A rental firm places handling robots in toolrooms and machining plants for months at a time. Its customers need one machine that takes electrode holders from a machine, runs along a row of machines and sets the holders down on either side. We need a six-axis arm with a gripper, on its own floor track. Between jobs, customers fit heavier tools of their own.

The units get hard use. Operators run axes into their ends, coolant mist and chips settle everywhere, and each unit is lifted and set down again for every hire. A failed motor must be changed on site with hand tools, without stripping the neighbouring axes.

The firm keeps its control cabinets, which supply 200 V three-phase motor power, 90 V for brakes, 5 V for encoders, 24 V signals and 6 bar air. The product is middle-priced: purchase price counts, but so does a stopped production line.

| Need | Target or limit |
|---|---|
| Yearly volume | 2,000 |
| Payload, gripper included | 165 kg |
| Load centre | up to 250 mm beyond the tool face, 200 mm off its axis |
| Reach, upright turning axis to wrist centre | 2,655 mm |
| Turning on the base | full circle |
| Travel along the floor | at least 1,400 mm at 1 m/s |
| Speed, three main axes / three wrist axes | at least 95 / 130°/s |
| Repeatability | 0.3 mm |
| Tool face | ISO 9409-1-125-6-M10 |
| Holders | neck 30 to 40 mm wide, up to 5 kg |
| Floor strip for the track | 3,600 x 1,700 mm |
| Mass, arm and track | at most 2,700 kg |
| Average power | 2.5 kW |
| Protection | IP54 |
| Power or air lost | load and holder stay held |
| Motor change | within one hour |

---

**1. Turn the load into joint torques**

The payload weighs 165 x 9.81 = 1,619 N. At the permitted load centre it acts up to 506 mm from the wrist centre: √((215 + 250)² + 200²). I number the axes J1 to J6 from the base.

The reach comes from a 312 mm shoulder offset, a 1,075 mm lower arm, and a forearm 1,280 mm long set 225 mm above the elbow. With the lower arm 76° forward, reach is 312 + 1,075 sin 76° + 1,300 = 2,655 mm.

At J2 the load alone asks for 1,619 N x 2.85 m = 4.6 kN m. With the weight of the links I estimate 9 to 10 kN m. That decides the layout.

**2. Carry the arm's weight with springs**

A 30 N m servo through 210:1, less a fifth for losses, gives 5.0 kN m, so J2 needs help.

- A counterweight 0.6 m behind the shoulder would need about 1,040 kg for 6.1 kN m. The machine would then pass 3 t.
- A gas cylinder is lighter, but its pressure needs checking between hires.
- Steel springs need neither, so I use a spring balancer between turret and lower arm.

Three nested springs fit a 246 mm bore. Together they give 89 N/mm, and they are wound in alternate directions so that their coils cannot thread into each other. At J2's forward end they pull 31 kN on a 196 mm lever, which is 6.1 kN m. About 37 mm remains before they close solid. The outer spring then carries about 760 MPa in shear, so all three are shot-peened and preset.

**3. Keep the wrist motors at the elbow**

J3 carries 1,619 N x 1.81 m = 2.9 kN m of load and about 1.3 kN m of forearm, wrist and gear case. Its reducer is rated at 4.4 kN m. Moving even two 11.5 kg motors out to the wrist would add 290 N m and overload it.

Three motors therefore sit at the elbow and drive concentric shafts through the forearm. Bevel gears take J5 and J6 round the corner. The forearm is A356 aluminium with a 14 to 16 mm wall, because iron would weigh 2.7 times as much. About 3 kN m at the root of its tube gives only 13 MPa.

| Axis | Asked | Rated | Speed at 4,000 rpm |
|---|---|---|---|
| J1 | about 2,900 kg m² to accelerate | 4.3 kN m | 133°/s |
| J2, after springs | about 4.7 kN m (estimate) | 5.0 kN m | 114°/s |
| J3 | about 4.2 kN m | 4.4 kN m | 114°/s |
| J4, J5 | about 0.87 kN m | 1.0 kN m | 153, 200°/s |
| J6 | 0.32 kN m | 0.6 kN m | 256°/s |

I use cycloidal reducers with built-in main bearings. A planetary gearbox with 3 arcmin of play would free 2.5 mm at the tool. The maker must still confirm the bearings' moment ratings.

**4. Let the base turn a full circle and still stop**

A fixed stop takes its own width out of the circle. Instead, a pin under the turret pushes a slider 63 mm to either side before it locks, at about ±183°. J1's peak torque puts 40 kN on the 45 mm pin. On a 69 mm lever this bends it to 306 MPa, which suits quenched and tempered 42CrMo4. J2 and J3 have fixed pins. All the pins wear polyurethane sleeves. J4 to J6 have no mechanical stops, so the cabinet's travel limits must protect the tool cable; the firm has yet to say whether its cabinets have them.

**5. Fit the track into its strip**

Travel of 1,600 mm, 910 mm over the carriage's saddles and 208 mm of overrun at each end need 2,926 mm, so the bed is 2,940 mm long.

A 40 mm ball screw with 40 mm lead would turn at 1,500 rpm at 1 m/s and whirl over this length. A module 4 rack and a 25-tooth pinion do not have that limit. The motor and its 10:1 gearbox give 30 x 10 x 0.8 / 0.05 = 4.8 kN, or 2.8 m/s² on about 1,700 kg.

Six roller blocks run on rails 824 mm apart. Weight and tipping put about 25 kN on one side, and each block is rated at 116 kN. At 1.2 m/s the carriage brings about 1,200 J, and the motor's peak push of 12 kN over the 74 mm stroke adds 890 J. Two shock absorbers at each end take 2,260 J.

The machine is lifted for every hire, and a sling round the beams could slip and drop it. Four 25 mm lugs are therefore welded to the beams' outer sides, 1,320 mm either way from the middle. They take shackles and upright slings under a lifting frame, with the carriage in the middle and the arm folded. Two lugs alone would carry 2,700 kg with 13 kN each, which bends them to 22 MPa. Their welds and the beam wall behind them still have to be calculated.

**6. Make motors quick to change**

Every motor is held by four screws. The J2 and J3 input gears come out with their motors. At the elbow the wheels have 56, 61 and 66 teeth from back to front, so each pinion passes the wheels behind it with at least 1 mm to spare.

The brake leaves with its motor, so the arm or its load must be blocked up before any motor from J2 to J6 is removed. Blocks alone fail at J2: with the arm fully forward and no payload, the springs' 6.1 kN m beats the links' roughly 5 kN m and throws the arm upwards. The balancer's two jack screws therefore go in first. They pass through its rear wall and bear on the plate that the springs push, so the arm cannot rise from wherever it has stopped, and the blocks keep it from falling.

Each jack screw takes up to 16 kN over a free length of 216 mm. M12 would buckle at about 21 kN, so they are M16, which stands about 73 kN. They are threaded along their whole 260 mm and travel with the machine. The model has their tapped holes, but not yet the screws. Once the new motor's brake holds the arm, they must come out again before J2 moves, or it would drive the plate against them. Two cover screws and at most 116 turns each way on each jack screw take about ten minutes by my estimate, and these count towards the hour.

**7. Route cables where they can be replaced**

Ten cables and one air line rise through an 80 mm pipe in J1. The trunk then runs outside the lower arm under clamps; inside the casting it would take far longer to replace. Each motor has its own power cable. The encoder signals of J3 to J6 divide in a box at the elbow, which also passes on the tool signals. The tool cable and air share a conduit, with loops for J4 and a coil for J6. A drag chain beside the bed feeds the carriage.

**8. Grip the holder**

The fingers close to 28 mm and open to 48 mm. Each jaw presses with 550 N. At a friction of 0.1 they hold 110 N against a 5 kg holder's 49 N, which leaves 12 m/s² for acceleration. The cylinder is spring-locked.

**Making**

- **Base, turret, lower arm, balancer can, elbow housing, wrist body and wrist housing:** sand-cast ductile iron. At 2,000 a year patterns pay, and cores give hollow, stiff shapes. They need draft, fillets and generally 3 mm of stock on machined faces.
- **Forearm, connector box and junction box:** sand-cast A356.
- **Bed:** S235 box beams and plates, welded. Rail and rack seats are milled afterwards, because welding distorts them.
- **Carriage and other heavy plates:** cut, drilled and edge-broken. Sheet covers and harness brackets are laser-cut, and folded where needed.
- **Twelve spur gears:** 16MnCr5, hobbed, case-hardened, with ground bores or seats.
- **Shafts and pins:** turned or cut from bar and tube; the three drive shafts and the balancer's pins are also ground.
- **Springs:** coiled, ends ground, then sent out for peening and presetting.
- **Track covers:** sawn from a ribbed aluminium extrusion.
- **Gaskets:** die-cut nitrile.
- **Bought:** servos, reducers, bearings, mitre gears, rails, rack, track gearbox, shock absorbers, gripper cylinder, connectors and seals.

**Assembly and service**

1. Build the bed, rails, carriage and track drive.
2. Dowel and bolt on the base, then fit the J1 reducer, turret and J1 motor.
3. Fit the J2 reducer and motor, the lower arm, and the elbow with its J3 drive.
4. Build forearm and wrist on the bench, mount them, then add the three wrist motors.
5. Close the balancer in a press, plug the sockets of its screws and pin it on. Two jack screws take the springs off the pins.
6. Fit harness, panel and gripper, fill with grease, and set each axis's zero with a gauge in its two reamed holes.

The balancer holds about 15 kN even at its shortest, so it is opened only in a press. Soft steel plugs are driven into the sockets of its front-plate screws and rod screw, so that site keys find no hold. The workshop drills them out.

**Check against the brief**

| Target | Verdict |
|---|---|
| Volume | processes suit 2,000 a year; capacity to be tested |
| Payload and load centre | not shown: on estimated weights J3 has only about 5% of its rated torque in hand and J2 6%; link weights to be worked out, then tested |
| Reach | met, 2,655 mm |
| Full circle | met, ±180° |
| Travel and speed | met, 1,600 mm at 1.2 m/s |
| Axis speeds | met, 110°/s; wrist 150, 150 and 220°/s |
| Repeatability | to be tested; 0.3 mm is only 0.36 arcmin at J1, so the reducers' lost motion and the rack's play must first be added up |
| Tool face | met: six M10 on 125 mm, 80 mm recess, 10 mm pin |
| Holders | opening met, 28 to 48 mm; grip to be tested |
| Floor strip | met, 3,270 x 1,490 mm |
| Mass | budget 2,203 kg; the parts as drawn suggest about 2,395 kg; to be weighed |
| Average power | 2.5 kW, to be tested |
| IP54 | seals and gaskets fitted, but the spare sockets and unused air port still need caps; to be tested |
| Power or air lost | load met: J2's and J3's brakes hold 35 x 210 = 7.4 kN m against 4.7 at most, J4's to J6's at least 1.1 kN m against 0.87; gripper spring to be tested |
| Motor change in one hour | to be tested on every axis, at J2 with the jack screws counted in |
| Middle price | not costed |

Weak spots, all still open:

- A full-speed J1 overrun brings about 5.3 kJ. The stop is sized for motor torque, so such a hit may cost a pin and sleeve. A broken pin lets the arm swing on, so J1 misses the need to bear being run into its ends. To stop it within 10°, which is 47 mm at the pin, would take about 110 kN for the energy and 40 kN for the motor's push, almost four times what the pin is sized for. Before release a shock absorber with a longer path, its place between base and turret, and a pin and slider for its force have to be worked out.
- J2 misses that need too: at 110°/s the payload alone brings 2.5 kJ, which 6 mm of sleeve could take only at about 400 kN. J3's pins face 1.0 kJ from the payload and aren't shown to stand it. Both axes need absorbers, with pins and lugs sized for the full energy.
- Small casting voids are likely where the wrist body's neck meets its disc, and in a connector box wall. Both patterns need a feeder or chill there, and first castings must be sectioned.
- Spring fatigue and the flexing life of the outside cables need endurance tests. The springs' 400 MPa stress swing must first be compared with their steel's fatigue limit.
- The rack lies outside the track covers, so chips can reach it and it needs regular cleaning. It has to get a cover of its own.

The model doesn't have the stronger J1 stop yet: it still has the one sized for motor torque alone.

design.py (build123d, millimetres) builds the pieces and their assembly, and ends with product, the parts list, where each made piece names the folder of its shop programs. Its other words: bodies: what moves as one, the first standing still; joins: how the copies of a body hold; joints: a tree, each at 0 in the pose drawn; stops: copies that meet at the end of a range; loops: pins that close a linkage; couples: gears, screws, belts and cables; followers: pushed along until they touch; springs: their two ends; cables: drawn only; order: each copy with the way it comes from, and how far; show: about six seconds of the product at work; stands: false if it is held, hung or bolted down; mounted: what a wall, door or bench holds; pushed: stays until it is moved on; yearly: how many are made in a year; spec: the ratings, loads, sizes and flows of such a product; drives: what moves each axis; tools: tool points with their payload; tolerances: datums, sizes and fits that matter, by piece. Part 1 of 5:

FILE: design.py
"""Six-axis industrial robot arm, 165 kg payload and 2655 mm reach, with a fork gripper, on a floor track."""
import math
from collections import defaultdict, namedtuple
from functools import cache

from build123d import *


# ---------------------------------------------------------------- sizes
# Every link has X forward, Y to the left and Z up. The track and the base count from the mounting face.
# A profile is a list of (radius, level[, fillet]); steps are a first level and then (diameter, level up to which it holds).
# A belt is a list of circles (u, v, radius), anticlockwise, hollow where the radius is negative; corners are (u, v, radius).

# Axes
MOUNT_HEIGHT = 350
SHOULDER = (312, 670)
LOWER_ARM, ELBOW_RISE, FOREARM, FLANGE_REACH = 1075, 225, 1280, 215
POSE = {"J1": 42, "J2": 18, "J3": 39, "J4": -53, "J5": -69, "J6": 26}
# J3 counts from the lower arm: with the 136 degrees of J2 the forearm sweeps 362.
LIMITS = {"J1": (-180, 180), "J2": (-60, 76), "J3": (-154, 72), "J4": (-360, 360), "J5": (-125, 125), "J6": (-360, 360)}
TRAVEL = 800

# Fits and fasteners
PRESS, SLIP, LEAD_IN, STOCK, REAMING = 0.02, 0.04, 0.5, 3, 0.25
RING_PRESS, RING_SLIP, END_PLAY = 0.012, 0.012, 0.1  # of a ball bearing only one ring is pressed; the other slides
CUP_PRESS, HEAVY_PRESS, PILOT_PLAY = 0.04, 0.08, 0.16  # N7 round drawn cups, pins and pipe, large pilots
PITCH = {4: 0.7, 6: 1, 8: 1.25, 10: 1.5, 12: 1.75, 16: 2, 20: 2.5}
CLEARANCE = {4: 4.5, 6: 6.6, 8: 9, 10: 11, 12: 13.5, 16: 17.5, 20: 24}
HEAD = {4: 7, 6: 10, 8: 13, 10: 16, 12: 18, 16: 24, 20: 30}
SOCKET = {4: 3, 6: 5, 8: 6, 10: 8, 12: 10, 16: 14, 20: 17}
COUNTERBORE = {4: 8, 6: 11, 8: 15, 10: 18, 12: 20, 16: 26, 20: 40}
EDGE_BREAK = 0.5  # on the cut edges that a hand meets
DRIFT_HOLE = 5  # behind a dowel
TOOLING_HOLE = 9  # holds a casting or plate down while it is machined
MASTERING_HOLE = (5, 7)
PLUG_D, PLUG_PITCH, PLUG_LENGTH = 10, 1, 8
WASHER_THICK, DRAW_GRIP, SHIM, THRUST_WASHER = 4, 84, 1, (18.25, 32, 1.5)
GASKET, GASKET_FITTED, SQUEEZED = 1.5, 1.2, 0.8  # gaskets and O-rings give a fifth
Circlip = namedtuple("Circlip", "d thick groove slot lug back grams")  # DIN 471 on shafts, DIN 472 in bores
CIRCLIPS = {"Shaft circlip 17": Circlip(17, 1, 16.2, 1.1, 3.8, 2.3, 0.8),
            "Bore circlip 35": Circlip(35, 1.5, 37, 1.6, 5.4, 3.4, 3.3), "Bore circlip 62": Circlip(62, 2, 65, 2.15, 7.3, 5.5, 12)}
P_CLIPS, CLIP_BAND, CLIP_FOOT, CLIP_WALL = {18: 18, 30: 24, 40: 29}, 15, 1.6, 2.8  # bore, and how far the screw is from it
Key = namedtuple("Key", "width height sunk length")  # DIN 6885: the wrist's keys have square ends (B) and bear 100 MPa at peak torque, the motors' round ones (A)
KEY_5, KEY_6, KEY_8, KEY_10 = Key(5, 5, 3, 20), Key(6, 6, 3.5, 18), Key(8, 7, 4, 45), Key(10, 8, 5, 50)

# Track: one section of the bed
BED_LENGTH, BEAM, BEAM_WALL, BEAM_Y, BED_TOP = 2940, (160, 120), 10, 425, -205
RAIL_BAR, RACK_BAR, RAIL_SEAT, RACK_SEAT = (377, 437, 55), (437, 473, 22), -155, -187  # edges and height of the bars that are milled after welding
SLEEPER, SLEEPER_THICK, SLEEPER_X, ANCHOR_SPAN, ANCHOR_D = (-100, 100, -890, 590), 25, (-1170, 0, 1170), (120, 1100), 26
LEVELLING_SCREW = (16, 40)
LIFTING_LUG, LIFTING_LUG_THICK, LIFTING_LUG_X, LIFTING_EYE = [(505, -305, 3), (590, -305, 25), (590, -225, 25), (505, -225, 3)], 25, 1320, (550, -265, 24)  # for shackles of 3.25 t; below the track pinion's path
TIE_THICK, TIE_WINDOW, END_PLATE_WIDTH, END_PLATE_SCREWS = 20, (540, 150), 920, (615, 200)
RAIL_Y, RAIL_PITCH, RAIL_WIDTH, RAIL_HEIGHT, RAIL_WAIST = 412, 105, 45, 38, 35  # size 45 profile rail
BLOCK, BLOCK_X, BLOCK_TOP, BLOCK_HOLES = (187, 86, 62), (-355, 0, 355), -85, (80, 60)  # long roller blocks
CARRIAGE, CARRIAGE_THICK, SKIM = (940, 950), 29, 0.5  # milled on both faces
SADDLE_Y, SADDLE_LENGTH, SADDLE_FOOT, SADDLE_LEG, SADDLE_STEP, SADDLE_SCREWS = (-43, 63), 200, 22, 47, 31, 40
PLANK_WIDTH, PLANK_THICK, PLANK_Z, RIB_COUNT, RIB_WIDTH, RIB_HEIGHT = 220, 8, -57, 8, 14, 4
TRACK_MODULE, TRACK_TEETH, RACK_TEETH, RACK_SIDE, RACK_HOLE_Y = 4, 25, 233, 39, -448
TRACK_DRIVE, DRIVE_PLATE, DRIVE_PLATE_THICK, TRACK_MOTOR_Z = (-420, -520), (-510, -330, -612, -215), 25, 254
GEARBOX_SIDE, GEARBOX_PILOT, GEARBOX_PCD = 160, 130, 165
GEARBOX_NECK, GEARBOX_FLANGE, GEARBOX_SHAFT, TRACK_PINION_PCD, TRACK_PINION_Z, TRACK_PINION_WIDTH = 84, (80, 28), 40, 60, -185, 40
DRIVE_SCREWS = [(x, y) for x in (-450, -355) for y in (-245, -320, -395)]
CHAIN_ARM, CHAIN_ARM_THICK, CHAIN_Y, CHAIN_END_X, CHAIN_BEND_X = (-200, 60, -900, -395), 12, -760, (30, -520), 580
TROUGH, CHAIN_END, CHAIN_SIDE, CHAIN_DEPTH = (240, 80, 3, 2520), (50, 224, 44), 98, 36  # sizes
LANES = {"power": (64, 28), "signals": (33, 12), "tool": (12, 8), "air": (-12, 8), "track power": (-36, 14), "track signals": (-58, 8), "limit": (-76, 4)}  # place and diameter
TERMINAL_BOX, TERMINAL_HEIGHT, SOCKET_LENGTH = (-800, -680, -105, 105), 70, 18
LIMIT_Y, LIMIT_GAP, DOG, DOG_X, DOG_SCREWS = -357.5, 1.5, (210, 12, 10), 915, 150  # the dogs reach to the end of the buffers' stroke
GUARD, GUARD_THICK = (-612, -472, -125, 25), 3
# Two shock absorbers at each end take 2260 J; the carriage brings 1200 J at full speed, and the pinion stays in mesh
BUFFER_D, BUFFER_LENGTH, BUFFER_FLANGE, BUFFER_HOLES, BUFFER_ROD, BUFFER_BUTTON, TRACK_BUFFER_Z = 45, 145, (76, 57, 12), (60, 41), (14, 101), (35, 14), -78

# Stops, three to four degrees past the ends of J1, J2 and J3: a pin in a boss, with a sleeve over it
STOP_D, STOP_SUNK, STOP_HEIGHT, STOP_SLEEVE, STOP_BOSS = 45, 58, 80, 56, 76
SHORT_STOP_HEIGHT, STOP_HEAD = 44, (50, 4)
# J1 turns a full circle, so its pin pushes a slider across the roof of the base's duct before it is stopped
J1_STOP, SLIDER_THICK, SLIDER_BAR, SLIDER_NOSE, SLIDER_TRAVEL = (272, 0), 25, (330, 34), (42, 100), 63
SLIDER_WAY = SLIDER_THICK + 2
KEEPER, KEEPER_THICK, KEEPER_SCREWS = (78, 224), 20, [(x, y) for x in (-26, 26) for y in (-66, -22, 22, 66)]

# Base
FOOT_HALF, FOOT_CORNER, FOOT_RELIEF, FOOT_TOP, FOOT_HOLE = 310, 60, 5, 35, (265, 190)
FOOT_DOWELS = [(-255, -255), (255, 255)]
DOWEL_POSITION = dict.fromkeys(("Carriage plate", "Base", "Turret", "Elbow housing", "Forearm", "Wrist body", "Wrist housing", "Tool flange"), 0.08) | {"Lower arm": 0.15}
FOOT_PAD = [(306, 150, 8), (306, 248, 8), (248, 306, 8), (150, 306, 8), (150, 215, 8), (215, 150, 8)]
BASE_TOP = 240
BASE_CONE = [(0, 20), (258, 20), (229, 195, 60), (228, BASE_TOP + STOCK), (0, BASE_TOP + STOCK)]
BASE_ROOM = [(0, -10), (243, -10), (209, 190, 20), (165, 196, 8), (164, 250), (0, 250)]
DUCT, DUCT_WAY, BOX_WINDOW, DUCT_X = (-115, 115, 20, 205), (-80, 80, 80, 162), (-80, 80, 80, 175), -315
DUCT_CORE, DUCT_CORE_X = (*DUCT_WAY[:2], 30, 125), -293  # hollows the floor of the duct
BOX, BOX_X, BOX_WALL, PANEL_THICK = (-260, 260, 52, 255), -467, 8, 5
BOX_BACK, BOX_SCREWS, GLAND_D, GLAND_BORE, GLAND_HEXAGON, GLAND_Z, EARTH_AT = 10, (194, 80), 63, 51, 72, 130, (200, 130)
BOX_LANE = -397  # where the cables cross the box
PANEL_SCREWS = [(y, z) for y in (-246, 0, 246) for z in (64, 243)]
Connector = namedtuple("Connector", "width height depth spots")
CONNECTORS = {"Power connector": Connector(45, 116, 72, [(160, 146)]), "Signal connector": Connector(44, 78, 58, [(101, 125)]),
              "User connector": Connector(54, 62, 50, [(-80, 151)]), "Spare socket": Connector(54, 44, 20, [(-168, 150), (-168, 101)])}
BATTERY_BOX, BATTERY_AT, BATTERY_CASE = (102, 96, 12), (16, 139), 72
AIR_PORTS, UNION_THREAD, UNION_HALF, PLUG_HEIGHT = [(-128, 211), (-190, 211)], 16, 21, 20
LUG_THICK, TOOTHED_WASHER = 1, (6.4, 11, 0.7)
ROUND_THREAD, ROUND_HEXAGON, SPOT_FACE = 20, 26, 3.5

# Servo motors: the flange face is at 0 and the shaft points down
Motor = namedtuple("Motor", "side flange length pilot pcd screw shaft shoulder reach key cap")
MAIN_MOTOR = Motor(174, 18, 214, 114.3, 200, 12, 35, 19, 79, KEY_10, 48)
WRIST_MOTOR = Motor(130, 14, 164, 110, 145, 8, 24, 36, 92, KEY_8, 40)
PILOT_HEIGHT, ENCODER_D, O_RING, CORD = 5, 86, 119, 3
SOCKET_D, SOCKET_REACH, ANGLED_PLUG = 36, 28, (30, 72, 42)  # the main motors' plugs: diameter, reach and drop

# Cycloidal reducers: the seat is at 0 and the output points up
Reducer = namedtuple("Reducer", "back flange_from flange_to front face body flange output pcd opening bore")
REDUCERS = {"J1": Reducer(-18, 0, 78, 78, 100, 380, 456, 410, 432, 90, 130), "J2": Reducer(-35, 0, 32, 95, 110, 260, 340, 250, 305, 70, 40),
            "J3": Reducer(-45, 0, 31, 73, 88, 250, 325, 240, 296, 70, 40), "J4": Reducer(-40, 0, 28, 28, 38, 170, 214, 168, 194, 76, 70),
            "J5": Reducer(-22, -22, 0, 30, 42, 166, 204, 156, 186, 120, 35), "J6": Reducer(-17, 0, 22, 22, 30, 150, 186, 146, 168, 36, 17)}

# Bore and cord of the O-rings in their grooves: under the case's flange, and in the output's face
CASE_RINGS = {"J1": (390, 3), "J2": (270, 3), "J3": (260, 3), "J4": (174, 2), "J5": (168, 2), "J6": (152, 2)}
OUTPUT_RINGS, CAP_RING, FOREARM_RING = {"J2": (160, 3), "J3": (O_RING, CORD), "J4": (O_RING, CORD), "J5": (100, 3)}, (152, 2), (160, 3)

# J1
J1_MODULE, CENTRE_TEETH, J1_PINION_TEETH, CENTRE_GEAR_Z, CENTRE_GEAR_WIDTH, CENTRE_BORE, CENTRE_PCD = 3, 80, 24, 355, 27, 96, 114
J1_MOTOR, J1_MOTOR_Z = (0, -J1_MODULE * (CENTRE_TEETH + J1_PINION_TEETH) / 2), 437
PIPE_BORE, PIPE_COLLAR, PIPE_LENGTH, SEAL_D, SEAL_WIDTH = 80, (95, 8), 200, 110, 12

# Turret
TABLE = [(162, 340, 12), (-188, 340, 12), (-274, 250, 12), (-274, 20, 150), (-165, -235, 60), (100, -275, 60), (245, -110, 100), (245, 170, 100)]
TABLE_Z, HUB_D, HUB_TOP, GEAR_ROOM_TOP = (325, 378), 436, 410, 386
CHEEK_Y, UPRIGHT_Y, WALL_Y, PAD_Y = (300, 345), (-45, 0), 340, 348
TRUNNION, TRUNNION_BOSS = (-263, 643), 116
SIDE_WALL = [(150, 378, 0), (150, 462, 12), (0, 462, 160), (-232, 672, 10), (-296, 610, 10), (-270, 378, 0)]
WALL_SECTION = [(246, 370, 0), (WALL_Y + 10, 370, 0), (WALL_Y + 10, 700, 0), (302, 700, 0), (302, 560, 200)]
WALL_FACET = [(-186, WALL_Y, 378), (-272, 250, 378), (-258, WALL_Y, 580)]
WALL_RELIEF, WALL_ROOM = (-120, 200, 200, 302), (-200, -134, 272, 316)
UPRIGHT = [(205, 400, 35), (434, 468, 46), (*SHOULDER, 176), (*TRUNNION, 54), (-330, 480, -110), (-190, 385, 20)]
UPRIGHT_WINDOW, UPRIGHT_RIB = (-110, 95, 340, 590), [(-135, 370, 3), (-30, 370, 3), (-30, 575, 3), (-50, 575, 3)]
SIDE_PADS = [(62, 158, 335, 376), (-182, -88, 335, 376), (-118, -30, 432, 480), (-188, -160, 460, 535), (72, 148, 418, 452)]
J2_SEAT, J2_MOTOR_Y, J2_RING = 40, -75, 360
NOSE = [(200, -150, 5), (325, -75, 30), (325, 65, 30), (200, 150, 5)]  # the table runs on under the shoulder
PEDESTAL, PEDESTAL_Y = [(120, 350, 14), (305, 350, 20), (385, 480, 20), (300, 560, 14), (175, 640, 14), (120, 640, 20)], (-72, 60)
PEDESTAL_CORE, PEDESTAL_CORE_Y = [(50, 392, 5), (315, 392, 20), (315, 495, 20), (215, 505, 30), (150, 585, 20), (50, 585, 5)], (-48, 8)  # open to the upright's window
J2_STOP, J2_STOP_Y, J2_STOP_BOSS = (291, 431), 80, 90
REAR_PAD, REAR_PAD_X = (205, 252, 332, 432), -279
STOP_LUG, SLING_LUG = (-175, -128, -258, -170), (275, 350, -35, 25)
STIFF_SHEET = 4
CABLE_PLATE = [(245, 350, 4), (245, 442, 4), (160, 442, 4), (160, 400, 4), (210, 400, 4), (210, 350, 4)]

# Lower arm
CRANK, ARM_PARTING, ARM_FACE, ARM_WALL, ARM_EDGE = (-196, -12), 205, 285, 12, 14
ARM_BELT = [(0, 0, 178), (-80, 260, 300), (-400, 740, 600), (0, LOWER_ARM, 155), (-367, 800, -300), (-163, 256, -120),
            (0, 0, 178), (-215, 85, -40), (*CRANK, 56), (-205, -112, -42)]
ARM_SIDE = [(86, -260, 5), (238, -260, 5), (238, 50, 150), (ARM_FACE, 225, 150), (ARM_FACE, 1300, 5), (186, 1300, 5), (186, 915, 200),
            (172, 830, 300), (170, 680, 600), (120, 440, 900), (86, 230, 400)]
J2_FLOOR, J2_RECESS, J3_FLOOR, J3_RECESS = 186, 296, 273, 266
FORK_GAP, CRANK_FACE, ARM_PAD = (124, 176), 236, 291
ARM_LUG, ARM_LUG_Y = [(160, -26, 3), (263, -43, 8), (268, 0, 14), (165, 120, 3)], (88, 140)  # meets the J2 stop
BACK_STOP, BACK_STOP_Y, BACK_STOP_BOSS = (117, 914), 176, 68  # of J3
CHANNEL, CHANNEL_X = [(330, 215, 5), (330, 925, 5), (238, 770, 150), (238, 370, 150)], (42, 138)
CHANNEL_WALL, ARM_BOSS_ROOT = 12, 266
ARM_BOSSES = [(198, 232), (196, 338), (178, 775), (-17, 762), (-42, 868)]
ARM_COVER, ARM_COVER_SCREWS = (0, 176, 450, 686), [(x, z) for x in (20, 156) for z in (470, 666)]
ARM_CORE_HOLES, ARM_CORE_HOLE, ARM_WINDOW = [(85, 330), (70, 790)], 64, (-10, 105, 196, 232)
ARM_FRONT_WINDOW = (194, 222, 64, 94)
LOWER_CLAMP, UPPER_CLAMP, CLAMP_SCREWS = (-26, 190), (4, 912), (0, 45, 80)
CLAMP_PADS = [(x + 17, z + side * 40) for (x, z), side in ((LOWER_CLAMP, 1), (UPPER_CLAMP, -1))]

# Folded sheet: the corners of the lower face, and how far each leg reaches across
Folded = namedtuple("Folded", "path spans thick", defaults=(5,))  # the inner radius is the thickness
SHEET = 2.5
CLAMP_PATH = [(0, 0), (44, 0), (44, 50), (116, 50), (116, 8)]
LOWER_CLAMP_SHEET = Folded(CLAMP_PATH, [(-95, 20)] + [(-20, 20)] * 3)
UPPER_CLAMP_SHEET = Folded(CLAMP_PATH, [(-20, 95)] + [(-20, 20)] * 3)
HARNESS_GUARD_SHEET, HARNESS_GUARD_AT = Folded([(0, 0), (104, 0), (104, -70)], [(0, 172)] * 2, 3), (62, 418)
ELBOW_BRACKET_SHEET, ELBOW_BRACKET_AT = Folded([(0, 0), (185, 0), (185, 58), (257, 58), (257, 8)], [(-105, 30)] + [(-30, 30)] * 3), (75, 235)
TIE_HOLE, GUARD_TIE_HOLES, CLAMP_TIE_HOLES = 7, [(20, -20), (20, -52), (90, -20)], [(64, 0), (80, 0), (96, 0)]

# Balancer: X runs from the trunnions to the crank pin
BALANCER_Y, CAN_FRONT, CAN_BACK, CAN_BOSS, CAN_SQUARE, CAN_CORNER, CAN_SCREWS = 150, 275, -200, 146, 286, 62, 212
CAN = [(0, CAN_BACK), (80, CAN_BACK, 2), (82, -195), (100, -193, 20), (136, -165, 25), (139, 250), (0, 250)]
CAN_FOOT = (-75, 92, -142)
CAN_ROOM = [(0, -210), (45, -210), (45, -184), (96, -182, 10), (123, -162, 8), (123, 290), (0, 290)]
FRONT_PLATE_THICK, SPRING_SEAT, REAR_COVER_D, REAR_COVER_THICK, REAR_COVER_PCD = 30, (8, 13), 136, 4, 116
ROD_D, ROD_LENGTH, EYE_SHANK, EYE_D, EYE_WIDTH = 40, 458, 62, 90, 44
ROD_FLATS, ROD_STUD = (36, 60, 90), (70, 34)  # across, from and to; length, and how much of it is in the eye
GUIDE_D, GUIDE_FLANGE, GUIDE_LENGTH, GUIDE_PCD = 56, (98, 8), 110, 80
Spring = namedtuple("Spring", "wire outer coils free")
OUTER_SPRING, INNER_SPRING, CORE_SPRING = Spring(24, 236, 7, 598), Spring(18, 180, 10, 625), Spring(14, 136, 13, 600)  # 89 N/mm together, 15 to 31 kN
SPRING_GRADE = "54SiCr6, 1700 MPa"
# Their ends are ground, and the inner one is wound left-handed. They go out to be shot-peened and preset; the free lengths hold after that.
# Each is centred by a step at both ends. Their shear stress swings by 400 MPa over the whole of J2's range.
MOVING_PLATE_D, MOVING_PLATE_THICK, MOVING_STEPS, SPRING_PLAY = 238, 20, (-10, -4, 2, 22), 1  # the three seats and the hub's end count from the rod's end
PIN_D, PIN_SEAT, PIN_CAP, PIN_CAP_THICK, PIN_PCD, CRANK_PIN = 45, 55, 92, 10, 74, 142

# Elbow housing and forearm
J3_SEAT, J3_MOTOR_Y, J3_STOP = 152, 15, (226, 158)
ELBOW_LUG, ELBOW_LUG_Y = [(-65, 125, 3), (-122, 145, 10), (-147, 121, 3), (-110, 88, 3)], (112, 151)  # meets the back stop
RING_LUGS, RING_LUG_Y = [(-169, -120, -14, 30), (-36, 10, -188, -120)], (92, 122)
FEED_PAD = 8  # on the J3 face: it feeds the screw bosses as they freeze, and is milled off
ELBOW_RING = [(0, 40), (84, 40), (141, 92, 20), (141, 128, 5), (168, 128, 6), (168, J3_SEAT + FEED_PAD), (0, J3_SEAT + FEED_PAD)]
ELBOW_ROOM = [(0, 5), (54, 5), (54, 45, 10), (121, 100, 8), (121, 160), (0, 160)]
ELBOW_WEB, WEB_Y = [(0, 0, 108), (240, 112, 30), (260, 190, 10), (188, 190, 10), (150, 150, -24)], (24, 122)
WEB_ROOM, WEB_FLOOR = [(135, 20, 14), (235, 118, 22), (165, 150, -48), (123, 82, 20)], 86  # it dips under the neck, whose upper wall carries the forearm
GEAR_CASE = [(160, 170, 18), (160, 312, 18), (26, 374, 18), (-116, 374, 18), (-140, 238, 60), (-140, 96, 18), (2, 96, 18)]
WRIST_MOTOR_X, GEAR_ROOM_X, GEAR_CASE_FRONT, FOREARM_X, J4_SEAT = 170, 202, 290, 314, 1020
GEAR_ROOM_D, PINION_ROOM_D, PINION_ROOM_X = 144, 80, 278
WRIST_MODULE, WRIST_CENTRES, SHAFT_GEAR_WIDTH, PINION_WIDTH, PINION_HUB = 2, 90, 17, 16, 40
Stage = namedtuple("Stage", "pinion teeth wheel")  # the wheels grow towards the front, so that each pinion passes those behind its own
STAGES = {"J4": Stage("End pinion", 24, 66), "J5": Stage("Middle pinion", 29, 61), "J6": Stage("J6 pinion", 34, 56)}
WRIST_MOTOR_ANGLE, SHAFT_GEAR_X = {"J4": 10, "J5": 120, "J6": 220}, {"J4": 245, "J5": 225, "J6": 205}
HUBS, NOSE_D = {"J4": (82, 288), "J5": (47, 271), "J6": (37, 198)}, 26  # diameter and set screw; J5's hub runs in a bearing inside J4's
FOREARM_FLANGE, FOREARM_FLANGE_THICK, FOREARM_PCD, FOREARM_PILOT, FOREARM_SPIGOT, FOREARM_BELL = 236, 24, 210, 150, 6, 222
FOREARM_SKIN = [(0, 305), (78, 305), (78, 311), (118, 311), (118, 341, 2), (90, 341, 2), (78, 400, 200), (78, 760, 1500), (71, 930, 25),
                (FOREARM_BELL / 2, 980, 18), (FOREARM_BELL / 2, J4_SEAT + STOCK), (0, J4_SEAT + STOCK)]
BULKHEAD, BULKHEAD_BORE = (914, 926), 62  # closes the J4 reducer's grease room
FOREARM_ROOM = [(0, 280), (33, 280), (33, 332), (62, 336, 12), (64, 760, 1500), (57, BULKHEAD[0], 6), (BULKHEAD_BORE / 2, BULKHEAD[0]), (BULKHEAD_BORE / 2, BULKHEAD[1]),
                (57, BULKHEAD[1], 3), (57, 938, 20), (82, 974, 5), (82, 1030), (0, 1030)]
POST_X, POST_Y, POST_D, POST_HEIGHT = (560, 690), 86, 18, 15
MOTOR_PLUGS, TRUNK_PLUGS = [(x, z) for z in (-6, 44) for x in (189, 233)], [(-160, 56), (-112, 20), (-160, 20)]
ELBOW_AIR_PORTS, BOX_CLIP = [(-112, -18), (-160, -18)], (238, -165)
BELL_PLUG, BELL_PLUG_Z, BELL_PLUG_ANGLES = (945, 0), -95, (0, 135)
JUNCTION_BOX, JUNCTION_Z, JUNCTION_WALL = (150, 272, -232, -40), (-42, 96), 11

# Wrist: X counts from the wrist centre, but for the drive shafts from the J3 axis
Shaft = namedtuple("Shaft", "stock wall seat start end rear front key keys")  # the ends are ground to the seat's size
SHAFTS = {"J4": Shaft(51, 6, 50, 280, 1028, 321, 900, KEY_6, (294, 1010)), "J5": Shaft(36, 6.5, 35, 223.6, 1238.5, 278, 1202, KEY_6, (252, 1227)),
          "J6": Shaft(18, 0, 17, 191, 1263, 222, 1240, KEY_5, (211, 1251))}
Bevel = namedtuple("Bevel", "module teeth width nose back hub bore key")  # levels from the apex
J5_BEVEL, J6_BEVEL = Bevel(3, 26, 14, 41, 63, 48, 35, KEY_6), Bevel(2.5, 20, 10, 17, 40, 28, 17, KEY_5)
BEVELS = {"J5": J5_BEVEL, "J6": J6_BEVEL}
SHIM_OUTSIDE = {17: 24, 35: 45, 50: 62}  # DIN 988; their sharp bores also make shoulders of the drive shafts' small steps
BEARINGS = {"6003": (17, 35, 10), "6303": (17, 47, 14), "6007": (35, 62, 14), "61910": (50, 72, 12), "61812": (60, 78, 10), "HK1816": (18, 24, 16), "HK4520": (45, 52, 20)}
NEEDLES, CUP_WALL, NEEDLE_SPAN = {"HK1816": (2, 24), "HK4520": (2.5, 46)}, 1, 70  # a pair of cups at each end keeps the J6 shaft from whirling
SEALS = {"Pipe seal": (90, SEAL_D, SEAL_WIDTH), "J4 shaft seal": (50, 72, 8), "Cheek seal": (60, 72, 7)}  # DIN 3760 A
QUILL_FLANGE, QUILL_D, QUILL_BORE, QUILL_PCD, QUILL_NOSE = (110, 7), 74, 46, 92, 6
NECK = [(0, -233), (96, -233), (96, -209, 2), (62, -209, 2), (54, -180, 30), (54, 0), (0, 0)]
NECK_BACK, NECK_FLANGE, NECK_BORE, NECK_PCD, BEVEL_BOX, BEVEL_BOX_Y, BEVEL_ROOM = -230, 10, 88, 148, 112, 57, 90
NECK_PAD, NECK_PADS, NECK_PAD_Y, NECK_PAD_HOLES, NECK_RIM_HOLES = (36, 20), [(-62, -30), (-62, 30)], 54, 18, (-28, 28)
NECK_CLIP, NECK_CLIP_Y = (-128, 10), -58
J5_SEAT, J5_DISC, J5_DISC_Y, J5_PCD, J5_CAP_THICK, J6_SEAT = -112, 170, (-75, -52), 134, 12, 168
NEAR_CHEEK, NEAR_CHEEK_CORNER, NEAR_CHEEK_Y, GEAR_FLOOR, GEAR_POCKET = (-50, 166, -64, 64), 44, (60, 102), 78, 41
FAR_CHEEK, FAR_CHEEK_Y = [(0, 0, 103), (118, -130, -68), (144, -40, 20), (144, 40, 20), (118, 130, -68)], -78
BARREL = [(0, 90), (30, 90), (98, 138, 8), (98, J6_SEAT + STOCK), (0, J6_SEAT + STOCK)]
J6_PLUG, J6_PLUG_ANGLES = (143, 0), {"J6 inlet": -30, "J6 outlet": -150}
TRANSFER_TEETH, IDLER_TEETH, TRANSFER_Y = 30, 27, (80, 98)
IDLER_X = WRIST_MODULE * (TRANSFER_TEETH + IDLER_TEETH) / 2
SLEEVE_Y, SLEEVE_D, CROSS_SHAFT_Y, COLLAR_D, IDLER_SHANK, IDLER_LIP = (40, 78), 60, (17, 101), 22, 14, 4
WRIST_COVER_THICK, WRIST_COVER_PLUGS = 8, [(0, 18), (128, 18)]
WRIST_COVER_SCREWS = [(x, side * z) for x, z in ((-36, 33), (35, 54), (81, 54), (152, 33)) for side in (-1, 1)]
FLANGE_D, FLANGE_PCD, FLANGE_RECESS, FLANGE_PIN = 160, 125, (80, 8), 10  # ISO 9409-1-125-6-M10

# Gripper: X counts from the tool flange
ADAPTER, ADAPTER_THICK = (-75, 75, -90, 135), 30
GRIPPER_BRACKET = [(30, 72, 1), (42, 72, 4), (88, 114, 10), (130, 114, 7), (130, 86, 2), (146, 86, 2), (146, 150, 1), (57, 150, 1), (57, 135, 7), (30, 135, 1)]
BRACKET_WIDTH, GRIPPER_BODY, GRIPPER_Z, SENSOR_Z = 60, (57, 150, -46, 46), (150, 205), 98
JAW = [(151, 160, 1), (180, 160, 5), (218, 172, 2), (218, 184, 1), (151, 184, 1)]
FINGER = [(0, -10, 2), (124, -10, 4), (124, 2, 2), (70, 10, 20), (0, 10, 2)]
FINGER_X, FINGER_Z, FINGER_THICK, FINGER_SCREWS, JAW_Y, JAW_STROKE = 152, 184, 20, (162, 208), 24, 10
GRIPPER_PORTS, PORT_D, PORT_Y, PORT_LENGTH = {"signals": (134, 177), "air": (134, 195), "sensor": (134, 159)}, 12, 56, 16  # elbows that face the flange
GUIDE_CLIP, COIL_AT, COIL_RADIUS, COIL_Y, COIL_PITCH = (150, 8), (0, -22), 60, -208, 18


# ---------------------------------------------------------------- outlines and patterns
def spot(axis, level, u=0, v=0):
    """The point at a level along an axis; u and v are the other two coordinates, in the order X, Y, Z."""
    return Vector({"X": (level, u, v), "Y": (u, level, v), "Z": (u, v, level)}[axis[-1]])


def toward(way):
    return spot(way, -1 if way[0] == "-" else 1)


def on(way, level, u=0, v=0):
    """The place of a piece whose own Z points that way."""
    return Plane(spot(way, level, u, v), x_dir=(0, 0, 1) if way[-1] == "X" else (1, 0, 0), z_dir=toward(way)).location


def point(frame, *at):
    return (frame * Pos(*at)).position


def heading(frame, *way):
    return point(frame, *way) - frame.position


def polar(radius, angle, centre=(0, 0)):
    return centre[0] + radius * math.cos(math.radians(angle)), centre[1] + radius * math.sin(math.radians(angle))


def ring(pcd, count, start=0, centre=(0, 0)):
    return [polar(pcd / 2, start + 360 * k / count, centre) for k in range(count)]


def arcs(pcd, count, step, middles):
    return [polar(pcd / 2, middle + step * (k - (count - 1) / 2)) for middle in middles for k in range(count)]


def grid(du, dv, centre=(0, 0)):
    return [(centre[0] + i * du / 2, centre[1] + j * dv / 2) for i in (-1, 1) for j in (-1, 1)]


def oblong(u0, u1, v0, v1, radius):
    return [(u1 - radius, v0 + radius, radius), (u1 - radius, v1 - radius, radius), (u0 + radius, v1 - radius, radius), (u0 + radius, v0 + radius, radius)]


def centred(width, height, radius, centre=(0, 0)):
    return oblong(centre[0] - width / 2, centre[0] + width / 2, centre[1] - height / 2, centre[1] + height / 2, radius)


def rounded(corners):
    """The belt of a polygon with rounded corners."""
    belt = []
    for before, (u, v, radius), after in zip(corners[-1:] + corners[:-1], corners, corners[1:] + corners[:1]):
        back, ahead = ((Vector(*other[:2]) - Vector(u, v)).normalized() for other in (before, after))
        centre = Vector(u, v) + (back + ahead) * (radius / abs(ahead.cross(back).Z)) if radius else Vector(u, v)
        belt.append((centre.X, centre.Y, math.copysign(radius, ahead.cross(back).Z)))
    return belt


def grown(belt, by):
    return [(u, v, radius + by) for u, v, radius in belt]


def belt_arcs(belt):
    """Start, middle and end of the arc on each circle; tangents join them."""
    normals = [math.degrees(math.atan2(b[1] - a[1], b[0] - a[0]) - math.acos((a[2] - b[2]) / math.dist(a[:2], b[:2]))) for a, b in zip(belt, belt[1:] + belt[:1])]
    out = []
    for (u, v, radius), first, last in zip(belt, normals[-1:] + normals[:-1], normals):
        sweep = (last - first) % 360 if radius > 0 else -((first - last) % 360)
        out.append([polar(radius, first + sweep * share, (u, v)) for share in (0, 0.5, 1)])
    return out


def belt_face(belt, lay):
    bows = [[lay(*p) for p in bow] for bow in belt_arcs(belt)]
    lines = []
    for bow, following, circle in zip(bows, bows[1:] + bows[:1], belt):
        lines += [Edge.make_three_point_arc(*bow)] if circle[2] else []
        lines.append(Edge.make_line(bow[2], following[0]))
    return Face(Wire(lines))


def outline(axis, level, belt):
    return belt_face(belt, lambda u, v: spot(axis, level, u, v))


def steps(start, *lengths, bore=False):
    """The profile of a stepped shaft or bore, with a lead-in at each open corner."""
    sign, profile = -1 if bore else 1, []
    for k, (d, end) in enumerate(lengths):
        free = [not 0 <= j < len(lengths) or sign * (d - lengths[j][0]) > 4 * LEAD_IN for j in (k - 1, k + 1)]
        profile += [(d / 2 - sign * LEAD_IN, start), (d / 2, start + LEAD_IN)] if free[0] else [(d / 2, start + 2 * (abs(d - lengths[k - 1][0]) < LEAD_IN))]
        profile += [(d / 2, end - LEAD_IN), (d / 2 - sign * LEAD_IN, end)] if free[1] else [(d / 2, end)]
        start = end
    return profile


# ---------------------------------------------------------------- features
def prism(axis, belt, start, end, draft=0, edge=(0, 0)):
    """An outline drawn out from start to end, narrowing by the draft, with a radius on either rim."""
    if draft:
        far = outline(axis, end, grown(belt, -abs(end - start) * math.tan(math.radians(draft))))
        solid = Solid.make_loft([outline(axis, start, belt).outer_wire(), far.outer_wire()], ruled=True)
    else:
        solid = Solid.extrude(outline(axis, start, belt), spot(axis, end - start))
    for level, radius in zip((start, end), edge):
        if radius:
            solid = solid.fillet(radius, [e for e in solid.edges() if abs((e @ 0.5).dot(spot(axis, 1)) - level) < 1e-4])
    return solid


def slab(axis, belt, start, end, draft=0, edge=(0, 0), mode=Mode.ADD):
    add(prism(axis, belt, start, end, draft, edge), mode=mode)


def turned(axis, profile, centre=(0, 0), mode=Mode.ADD):
    belt = rounded([(*corner, 0)[:3] for corner in profile])
    section = belt_face(belt, lambda radius, level: spot(axis, level, centre[0], centre[1] - radius))
    return revolve(section, Axis(spot(axis, 0, *centre), spot(axis, 1)), mode=mode)


def discs(axis, d, start, end, centres=((0, 0),), mode=Mode.ADD):
    add([Solid.make_cylinder(d / 2, abs(end - start), Plane(on(axis, min(start, end), *centre))) for centre in centres], mode=mode)


def blend(part, radius):
    """A foundry fillet where the last feature meets the rest."""
    fillet(part.edges(Select.NEW), radius)


def key_outline(key, level):
    return [(0, level + side * (key.length - key.width) / 2, key.width / 2) for side in (-1, 1)]


def key_slot(key, level):
    """Its round ends lie beyond those of a square key."""
    return key_outline(key._replace(length=key.length + key.width), level)


def key_level(gear):
    return gear.back - SHIM - gear.key.length / 2


def fitted_key(key, d, level):
    slab("X", key_outline(key, level), d / 2 - key.sunk, d / 2 - key.sunk + key.height)


def keyway_top(key, d):
    return d / 2 - key.sunk + key.height + 0.3


def hub_keyway(key, d, start, end):
    slab("Z", oblong(0, keyway_top(key, d), -key.width / 2, key.width / 2, 0), start, end, mode=Mode.SUBTRACT)


BACKLASH, PRESSURE_ANGLE, ROOT_RADIUS = 0.12, math.radians(20), 0.45


def flank(module, teeth, over=0.0):
    """Radius and half the tooth's angle at the root, and at three points up the involute."""
    pitch = module * teeth / 2
    base, root, tip = pitch * math.cos(PRESSURE_ANGLE), pitch - 1.25 * module, pitch + module + over
    involute = lambda angle: math.tan(angle) - angle
    half = lambda r: math.degrees((math.pi * module / 2 - BACKLASH) / (2 * pitch) + involute(PRESSURE_ANGLE) - involute(math.acos(min(base / r, 1))))
    foot = max(base, root)
    return [(r, half(r)) for r in (root, foot, foot + 0.45 * (tip - foot), tip)]


def spur_teeth(module, teeth, start, end):
    """Cuts the gaps of a spur gear; a tooth stands on +X."""
    side = flank(module, teeth, 0.15 * module)
    left, right = [polar(r, a) for r, a in side], [polar(r, 360 / teeth - a) for r, a in side]
    with BuildSketch(Plane.XY.offset(start), mode=Mode.PRIVATE) as gap:
        with BuildLine():
            ThreePointArc(*left[1:])
            Line(left[3], right[3])
            ThreePointArc(*right[1:])
            Polyline(*dict.fromkeys([left[1], left[0], right[0], right[1]]))
        make_face()
        if side[1][0] - side[0][0] > ROOT_RADIUS * module:
            fillet(gap.vertices().sort_by_distance((0, 0, 0))[:2], ROOT_RADIUS * module)
    extrude([Rot(0, 0, 360 * k / teeth) * gap.sketch.face() for k in range(teeth)], end - start, dir=(0, 0, 1), mode=Mode.SUBTRACT)


def cone_point(gear, distance, height, across=0):
    """A point of a mitre gear: so far from the apex, and above the pitch cone by a height that holds at the heel."""
    share = distance / cone_distance(gear)
    return Vector((distance + height * share) / math.sqrt(2), across * share, (distance - height * share) / math.sqrt(2))


def cone_distance(gear):
    return gear.module * gear.teeth / math.sqrt(2)


def bevel_gap(gear):
    """Height and half width of a tooth gap at the heel, from the root up."""
    teeth = gear.teeth * math.sqrt(2)
    return [polar(r, 180 / teeth - a, (-cone_distance(gear), 0)) for r, a in flank(gear.module, teeth, 0.3)]


def bevel_blank(gear):
    heel, toe = cone_distance(gear), cone_distance(gear) - gear.width
    rim = [cone_point(gear, toe, gear.module), cone_point(gear, heel, gear.module), cone_point(gear, heel, -2.2 * gear.module)]
    shoulder, back = gear.bore / 2 + 4, gear.back - SHIM
    outside = [(p.X, p.Z) for p in rim] + [(gear.hub / 2, rim[2].Z), (gear.hub / 2, back - 1), (shoulder, back)]
    dish = [(rim[0].X - 1, rim[0].Z), (rim[0].X - 6, rim[0].Z + 5), (rim[0].X - 6, gear.nose)] if gear.nose > rim[0].Z + 5 else []
    return outside, dish + steps(gear.nose if dish else rim[0].Z, (gear.bore, back), bore=True)


def fold(sheet):
    """A strip of sheet along a path, all of one width but for the first leg, which may have its own."""
    path = [Vector(*p) for p in sheet.path]
    ways = [(b - a).normalized() for a, b in zip(path, path[1:])]
    lefts = [Vector(-way.Y, way.X) * sheet.thick for way in ways]
    ups = [a.cross(b).Z > 0 for a, b in zip(ways, ways[1:])]
    lower = [(path[0], 0), *[(p, sheet.thick * (1 + up)) for p, up in zip(path[1:], ups)], (path[-1], 0)]
    upper = [(path[0] + lefts[0], 0), *[(p + a + b, sheet.thick * (2 - up)) for p, a, b, up in zip(path[1:], lefts, lefts[1:], ups)], (path[-1] + lefts[-1], 0)]
    slab("Y", rounded([(p.X, p.Y, radius) for p, radius in lower + upper[::-1]]), *sheet.spans[1])
    if sheet.spans[0] != sheet.spans[1]:
        slab("Z", foot_outline(sheet), 0, sheet.thick)


def foot_outline(sheet):
    return oblong(0, sheet.path[1][0] - 2 * sheet.thick - 3, *sheet.spans[0], 4)


# Machined faces and holes are listed for each piece, in its own coordinates; machine() cuts them.
Cut = namedtuple("Cut", "kind name way level depth shape centre was floor")
Drilling = namedtuple("Drilling", "at way d depth through pitch thread sink ream", defaults=(False, 0, 0, None, False))
CUTS, HOLES, GROOVES = defaultdict(list), defaultdict(list), {}  # GROOVES: a circlip and its level


def faced(name, way, level, shape, centre=(0, 0), hole=0):
    """A face from which the stock is taken; shape is a diameter or a belt."""
    return Cut("face", name, way, level, STOCK, shape, centre, hole, None)


def bored(name, way, level, depth, d, centre=(0, 0), was=0, floor=None):
    """A bore from a level down; was is the rough hole, floor the hole in a floor that has stock on it."""
    return Cut("bore", name, way, level, depth, d, centre, was, floor)


def spigot(name, way, level, depth, d, outside, centre=(0, 0)):
    return Cut("spigot", name, way, level, depth, d, centre, outside, None)


def back_faced(name, way, level, d, outside):
    """The far side of a flange, from its rim in to a diameter."""
    return Cut("back_face", name, way, level, STOCK, d, (0, 0), outside, None)


def broken(name, way, level, shape, centre=(0, 0)):
    """The edge round a face; shape is a diameter or a belt."""
    return Cut("edge_break", name, way, level, EDGE_BREAK, shape, centre, 0, None)


def groove_radii(bore, cord):
    return bore / 2 - 0.5, bore / 2 + cord + 0.5


def ring_groove(way, level, size, centre=(0, 0)):
    """For an O-ring of that bore and cord."""
    inner, outer = groove_radii(*size)
    return Cut("groove", "O-ring groove", way, level, SQUEEZED * size[1], 2 * outer, centre, 2 * inner, None)


def pocketed(name, way, level, depth, belt):
    return Cut("pocket", name, way, level, depth, belt, (0, 0), 0, None)


def plain(way, level, spots, d, depth, through=True, ream=False):
    return [Drilling(spot(way, level, *s), toward(way), d, depth, through, ream=ream) for s in spots]


def tapped(way, level, spots, size, thread, through=False, pitch=None):
    pitch = pitch or PITCH[size]
    return [Drilling(spot(way, level, *s), toward(way), size, thread + (0 if through else math.ceil(2.5 * pitch)), through, pitch, thread) for s in spots]


def reamed(way, level, spots, d, depth):
    """Blind; the drill goes a little deeper than the reamer."""
    return [Drilling(spot(way, level, *s), toward(way), d, depth + 0.6, thread=depth, ream=True) for s in spots]


def tap_drill(hole):
    return round(hole.d - hole.pitch + 0.001, 1)


@cache
def hole_shape(hole):
    """The room of a hole whose mouth is at the origin, pointing up."""
    core = (hole.d if hole.through else tap_drill(hole) if hole.pitch else hole.d - REAMING * hole.ream) / 2
    profile = [(0, 0.0), (hole.sink[0] / 2, 0.0), (hole.sink[0] / 2, -hole.sink[1]), (hole.d / 2, -hole.sink[1])] if hole.sink else [(0, 0), (hole.d / 2, 0)]
    if core != hole.d / 2:
        profile += [(hole.d / 2, -hole.thread), (core, -hole.thread)]
    profile += [(core, -hole.depth), (0, -hole.depth - (0 if hole.through else 0.6 * core))]
    return Solid.revolve(Face(Wire.make_polygon([(r, 0, z) for r, z in profile])), 360, Axis.Z)


def lead_in(cut):
    """Whatever takes another piece has one."""
    return 0 if cut.name in ("gear way", "shoulder", "relief", "crank pin face", "spot face") else LEAD_IN


def machine(piece):
    for cut in CUTS[piece]:
        up = -1 if cut.way[0] == "-" else 1
        top, floor, r = cut.level + up * (cut.depth + 1), cut.level - up * cut.depth, 0 if isinstance(cut.shape, list) else cut.shape / 2
        if cut.kind == "face" and r:
            discs(cut.way[1], cut.shape + 2, cut.level, top, [cut.centre], Mode.SUBTRACT)
        elif cut.kind == "face":
            slab(cut.way, grown(cut.shape, 1), cut.level, top, mode=Mode.SUBTRACT)
        elif cut.kind == "edge_break":
            rim = on(cut.way, cut.level, *cut.centre) * Wire.make_circle(r) if r else outline(cut.way, cut.level, cut.shape).outer_wire()
            chamfer([edge for edge in edges() if rim.distance_to(edge @ 0.5) < 1e-3], cut.depth)
        elif cut.kind == "pocket":
            slab(cut.way, cut.shape, floor, cut.level + up, mode=Mode.SUBTRACT)
        elif cut.kind == "back_face":
            turned(cut.way, [(r, cut.level), (cut.was, cut.level), (cut.was, floor - up), (r, floor - up)], mode=Mode.SUBTRACT)
        elif cut.kind == "groove":
            turned(cut.way, [(cut.was / 2, cut.level), (r, cut.level), (r, floor), (cut.was / 2, floor)], cut.centre, Mode.SUBTRACT)
        elif not lead_in(cut):
            discs(cut.way[1], cut.shape, floor, cut.level, [cut.centre], Mode.SUBTRACT)
        elif cut.kind == "bore":
            turned(cut.way, [(0, floor), (r, floor), (r, cut.level - up * LEAD_IN), (r + LEAD_IN, cut.level), (0, cut.level)], cut.centre, Mode.SUBTRACT)
        else:
            turned(cut.way, [(cut.was / 2, floor), (r, floor), (r, cut.level - up * LEAD_IN), (r - LEAD_IN, cut.level), (cut.was / 2, cut.level)], cut.centre, Mode.SUBTRACT)
    if piece in GROOVES:
        clip, level = GROOVES[piece]
        floor, mouth = clip.groove / 2, clip.d - clip.groove / 2
        turned("Z", [(floor, level), (mouth, level), (mouth, level + clip.slot), (floor, level + clip.slot)], mode=Mode.SUBTRACT)
    if HOLES[piece]:
        add([Plane(h.at, z_dir=h.way).location * hole_shape(h._replace(at=None, way=None)) for h in HOLES[piece]], mode=Mode.SUBTRACT)


# ---------------------------------------------------------------- frames of the links
BASE = Pos(0, 0, MOUNT_HEIGHT) * Rot(0, 0, 90)
TURRET = BASE * Rot(0, 0, POSE["J1"])
ARM = TURRET * Pos(spot("Y", 0, *SHOULDER)) * Rot(0, POSE["J2"], 0)
ELBOW = ARM * Pos(0, 0, LOWER_ARM) * Rot(0, POSE["J3"], 0)
TUBE = ELBOW * Pos(0, 0, ELBOW_RISE)
WRIST = TUBE * Pos(FOREARM, 0, 0) * Rot(POSE["J4"], 0, 0)
HAND = WRIST * Rot(0, POSE["J5"], 0)
TOOL = HAND * Pos(FLANGE_REACH, 0, 0) * Rot(POSE["J6"], 0, 0)
TO_CRANK = point(TURRET.inverse() * ARM, spot("Y", 0, *CRANK)) - spot("Y", 0, *TRUNNION)
BALANCER = TURRET * Pos(spot("Y", BALANCER_Y, *TRUNNION)) * Rot(0, -math.degrees(math.atan2(TO_CRANK.Z, TO_CRANK.X)), 0)
EYE = BALANCER * Pos(TO_CRANK.length, 0, 0)
SIDES = [BASE, BASE * Rot(0, 0, 180)]

# Sizes that follow from the others
R1, R2, R3, R4, R5, R6 = REDUCERS.values()
J1_FACE, J2_FACE, J3_FACE = BASE_TOP + R1.face, J2_SEAT + R2.face, J3_SEAT + R3.face
J4_FACE, J5_FACE, J6_FACE = J4_SEAT + R4.face - FOREARM, J5_SEAT + R5.face, J6_SEAT + R6.face - FLANGE_REACH
BED_BOTTOM, PANEL_X = BED_TOP - BEAM[1], BOX_X - GASKET_FITTED - PANEL_THICK
RACK_PITCH, RACK_LINE = math.pi * TRACK_MODULE, TRACK_DRIVE[1] + TRACK_MODULE * TRACK_TEETH / 2
NECK_END = TRACK_PINION_Z + TRACK_PINION_WIDTH + GEARBOX_FLANGE[1] + 1
PLATE_FRONT, ROD_END = CAN_FRONT + FRONT_PLATE_THICK, -EYE_SHANK - ROD_LENGTH
PLATE_BACK = CAN_FRONT - TO_CRANK.length
SPRINGS = {"Outer spring": (OUTER_SPRING, ROD_END + MOVING_STEPS[0], PLATE_BACK + SPRING_SEAT[0]), "Inner spring": (INNER_SPRING, ROD_END + MOVING_STEPS[1], PLATE_BACK + SPRING_SEAT[1]),
           "Core spring": (CORE_SPRING, ROD_END + MOVING_STEPS[2], PLATE_BACK + SPRING_SEAT[1])}  # each with its two seats, from the eye
SPRING_PILOTS = [spring.outer - 2 * (spring.wire + SPRING_PLAY) for spring, _, _ in SPRINGS.values()]
WRIST_MOTOR_AT = {axis: polar(WRIST_CENTRES, angle, (0, ELBOW_RISE)) for axis, angle in WRIST_MOTOR_ANGLE.items()}
PINION_LENGTH, J1_PINION_LENGTH = WRIST_MOTOR.reach - WRIST_MOTOR.shoulder, MAIN_MOTOR.reach - MAIN_MOTOR.shoulder
SADDLE_HEIGHT, TIE_X = -BLOCK_TOP - CARRIAGE_THICK, [side * (BED_LENGTH - TIE_THICK) / 2 for side in (-1, 0, 1)]
COVER_TOP = NEAR_CHEEK_Y[1] + GASKET_FITTED + WRIST_COVER_THICK
CROSS_KEYS = key_level(J6_BEVEL), TRANSFER_Y[1] - KEY_5.length / 2
BOX_FLOOR, TROUGH_FLOOR, SPIGOT_X = DUCT_X - BOX_BACK, BED_BOTTOM + TROUGH[2], FOREARM_X - FOREARM_SPIGOT

# ---------------------------------------------------------------- where each copy sits, and what it moves with
COPIES = defaultdict(list)


def place(piece, body, *frames):
    COPIES[piece] += [(body, frame) for frame in frames]
    return copies(piece)[-len(frames):]


def copies(*pieces):
    return [f"{piece}-{k + 1}" for piece in pieces for k in range(len(COPIES[piece]))]


def body_of(copy):
    return COPIES[copy.rpartition("-")[0]][int(copy.rpartition("-")[2]) - 1][0]


def frame_of(copy):
    return COPIES[copy.rpartition("-")[0]][int(copy.rpartition("-")[2]) - 1][1]


def placed(piece, shape):
    return [frame * shape for _, frame in COPIES[piece]]


def rolling(first, second, contact):
    """1 if two wheels that touch at a point turn the same way about their own Z, else -1."""
    a, b = (heading(frame, 0, 0, 1).cross(contact - frame.position) for frame in (first, second))
    return 1 if a.dot(b) > 0 else -1


def meshed(frame, teeth, mate, mate_teeth, contact=None):
    """A gear's frame, turned so that its teeth lie in the gaps of its mate."""
    contact = (frame.position + mate.position) / 2 if contact is None else contact
    own, other = (math.degrees(math.atan2(p.Y, p.X)) for p in (point(f.inverse(), contact) for f in (frame, mate)))
    return frame * Rot(0, 0, own + rolling(frame, mate, contact) * ((180 - other * mate_teeth) % 360) / teeth)


UNITS = {}  # the copies of each bought unit
JOINS = []


def press(first, second):
    JOINS.append([first, second, "press"])


def place_ring(name, size, body, frame):
    """An O-ring in a groove that lies above the frame."""
    UNITS[name] = place("O-ring {}x{}".format(*size), body, frame * Pos(0, 0, SQUEEZED * size[1] / 2))


def place_circlip(name, piece, holder, level):
    GROOVES[holder.rpartition("-")[0]] = CIRCLIPS[piece], level
    UNITS[name] = place(piece, body_of(holder), frame_of(holder) * Pos(0, 0, level))
    JOINS.append([*UNITS[name], holder, "snap"])


def place_stop(into, frame):
    press(*place("Stop pin", body_of(into), frame), into)
    place("Stop sleeve", body_of(into), frame)
    UNITS[f"{copies('Stop pin')[-1]} washer"] = place("Large end washer", body_of(into), frame * Pos(0, 0, STOP_HEIGHT))

def place_short_stop(into, frame):
    """Its own head keeps the sleeve on."""
    press(*place("Short stop pin", body_of(into), frame), into)
    place("Short stop sleeve", body_of(into), frame)


def place_motor(axis, size, body, frame, rotor=None):
    UNITS[f"{axis} motor"] = [*place(f"{size} motor stator", body, frame), *place(f"{size} motor rotor", f"{axis} rotor", rotor or frame),
                              *place(f"{size} motor brake", body, frame), *place(f"{size} motor encoder", body, frame)]
    place_ring(f"{axis} O-ring", (O_RING, CORD), body, frame)


def place_reducer(axis, case, output, drive):
    UNITS[f"{axis} reducer"] = [copy for part, where in (("case", case), ("output", output), ("input", drive)) for copy in place(f"{axis} reducer {part}", *where)]
    seat = "+Z" if REDUCERS[axis].flange_from else "-Z"
    seal_reducer(f"{axis} case ring", f"{axis} reducer case", seat, 0, CASE_RINGS[axis])
    if axis in OUTPUT_RINGS:
        seal_reducer(f"{axis} output ring", f"{axis} reducer output", "+Z", REDUCERS[axis].face, OUTPUT_RINGS[axis])


def seal_reducer(name, piece, way, level, size):
    CUTS[piece].append(ring_groove(way, level, size))
    place_ring(name, size, body_of(f"{piece}-1"), frame_of(f"{piece}-1") * on(way, level) * Rot(180, 0, 0))


def place_bearing(name, size, frame, shaft, housing, tight="inner"):
    inner, outer = UNITS[name] = place(f"Bearing {size} inner", body_of(shaft), frame) + place(f"Bearing {size} outer", body_of(housing), frame)
    if tight == "outer" or size in NEEDLES:
        press(outer, housing)
    else:
        press(inner, shaft)


def place_seal(piece, frame, housing):
    """Its lip faces the frame's -Z; its rubber rim is oversize as sold, and drawn at the nominal size."""
    press(*place(piece, body_of(housing), frame), housing)


def place_key(name, key, shaft, d, level):
    UNITS[name] = place(f"Key {key.width}", body_of(shaft), frame_of(shaft) * Pos(d / 2 - key.sunk, 0, level))


# Track
place("Sleeper", "bed", *[BASE * Pos(x, 0, -MOUNT_HEIGHT) for x in SLEEPER_X])
place("Bed beam", "bed", BASE * Pos(0, BEAM_Y, BED_TOP - BEAM[1] / 2) * Plane.YZ.location)
place("Rack beam", "bed", BASE * Pos(0, -BEAM_Y, BED_TOP - BEAM[1] / 2) * Plane.YZ.location)
place("Rail bar", "bed", *SIDES)
place("Rack bar", "bed", SIDES[1])
place("Bed tie", "bed", *[BASE * Pos(x, 0, 0) for x in TIE_X])
JOINS += [[cross, long, "weld"] for cross in copies("Sleeper", "Bed tie") for long in copies("Bed beam", "Rack beam")]  # MAG fillet welds
JOINS += [[bar, long, "weld"] for bar, long in zip(copies("Rail bar", "Rack bar"), copies("Bed beam", "Rack beam", "Rack beam"))]
place("Lifting lug", "bed", *[side * Pos(x, 0, 0) for side in SIDES for x in (-LIFTING_LUG_X, LIFTING_LUG_X)])
JOINS += [[lug, long, "weld"] for lug, long in zip(copies("Lifting lug"), copies("Bed beam", "Bed beam", "Rack beam", "Rack beam"))]
place("Bed end plate", "bed", *[side * Pos(BED_LENGTH / 2, 0, 0) for side in SIDES])
place("Profile rail", "bed", *[side * Pos(0, RAIL_Y, RAIL_SEAT) for side in SIDES])
place("Rail block", "carriage", *[side * Pos(x, RAIL_Y, RAIL_SEAT) for side in SIDES for x in BLOCK_X])
place("Block saddle", "carriage", *[side * Pos(x, RAIL_Y, BLOCK_TOP) for side in SIDES for x in BLOCK_X])
place("Rack", "bed", BASE * Pos(0, RACK_LINE, RACK_SEAT))
place("Track cover", "bed", *[side * Pos(0, y, PLANK_Z) for side in SIDES for y in (0, PLANK_WIDTH)])
place("Stop buffer", "bed", *[side * on("+X", BED_LENGTH / 2 + TIE_THICK, y, TRACK_BUFFER_Z) * Rot(0, 0, 90) for side in SIDES for y in (-RAIL_Y, RAIL_Y)])
place("Limit dog", "bed", *[BASE * Pos(x, LIMIT_Y, PLANK_Z + PLANK_THICK) for x in (-DOG_X, DOG_X)])
place("Limit sensor", "carriage", BASE * Pos(0, LIMIT_Y, 0))
place("Chain trough", "bed", BASE * Pos(0, CHAIN_Y, BED_BOTTOM))
place("Terminal box", "bed", BASE * Pos(0, CHAIN_Y, TROUGH_FLOOR))
place("Chain end", "carriage", BASE * Pos(CHAIN_END_X[0], CHAIN_Y, CHAIN_ARM_THICK))
place("Chain end", "bed", BASE * Pos(CHAIN_END_X[1], CHAIN_Y, TROUGH_FLOOR))
for name in ("Carriage plate", "Drive plate", "Pinion guard", "Chain arm", "Base", "Connector box", "Harness plate", "Panel gasket", "Connector panel"):
    place(name, "carriage", BASE)
GEARBOX = BASE * Pos(*TRACK_DRIVE, 0)
TRACK_PINION = GEARBOX * Rot(0, 0, 90 + (TRACK_DRIVE[0] / RACK_PITCH % 1) * 360 / TRACK_TEETH)
UNITS["gearbox"] = place("Track gearbox case", "carriage", GEARBOX) + place("Track gearbox output", "track pinion", TRACK_PINION) + place("Track gearbox input", "track rotor", GEARBOX * Rot(0, 0, 90))
place("Track pinion", "track pinion", TRACK_PINION * Pos(0, 0, TRACK_PINION_Z))
place_motor("track", "Main", "carriage", GEARBOX * Pos(0, 0, TRACK_MOTOR_Z) * Rot(0, 0, 90))

# Base and J1
for name, connector in CONNECTORS.items():
    place(name, "carriage", *[BASE * Pos(PANEL_X, *at) for at in connector.spots])
place("Battery box", "carriage", BASE * Pos(PANEL_X, *BATTERY_AT))
place("Air fitting", "carriage", *[BASE * on("-X", PANEL_X, *at) for at in AIR_PORTS])
place("Harness gland", "carriage", BASE * on("-X", BOX_FLOOR - STIFF_SHEET, 0, GLAND_Z))
place("Gland nut", "carriage", BASE * on("+X", BOX_FLOOR, 0, GLAND_Z))
place("Toothed washer", "carriage", BASE * on("-X", BOX_FLOOR - LUG_THICK, *EARTH_AT))
place("Earth lug", "carriage", BASE * on("-X", BOX_FLOOR, *EARTH_AT))
place_reducer("J1", ("carriage", BASE * Pos(0, 0, BASE_TOP)), ("turret", TURRET * Pos(0, 0, BASE_TOP)), ("centre gear", TURRET * Pos(0, 0, BASE_TOP)))
place("Cable pipe", "carriage", BASE * Pos(0, 0, BASE_TOP + R1.back - PIPE_COLLAR[1]))
press("Cable pipe-1", "J1 reducer case-1")
place("Centre gear", "centre gear", TURRET * Pos(0, 0, CENTRE_GEAR_Z))
place("Turret", "turret", TURRET)  # on flange sealant, as the pinion leaves no room for an O-ring
place_seal("Pipe seal", TURRET * Pos(0, 0, GEAR_ROOM_TOP), "Turret-1")
place_stop("Turret-1", TURRET * on("-Z", TABLE_Z[0], *J1_STOP))
SLIDER = BASE * Pos(-J1_STOP[0], 0, DUCT[3] - STOCK)
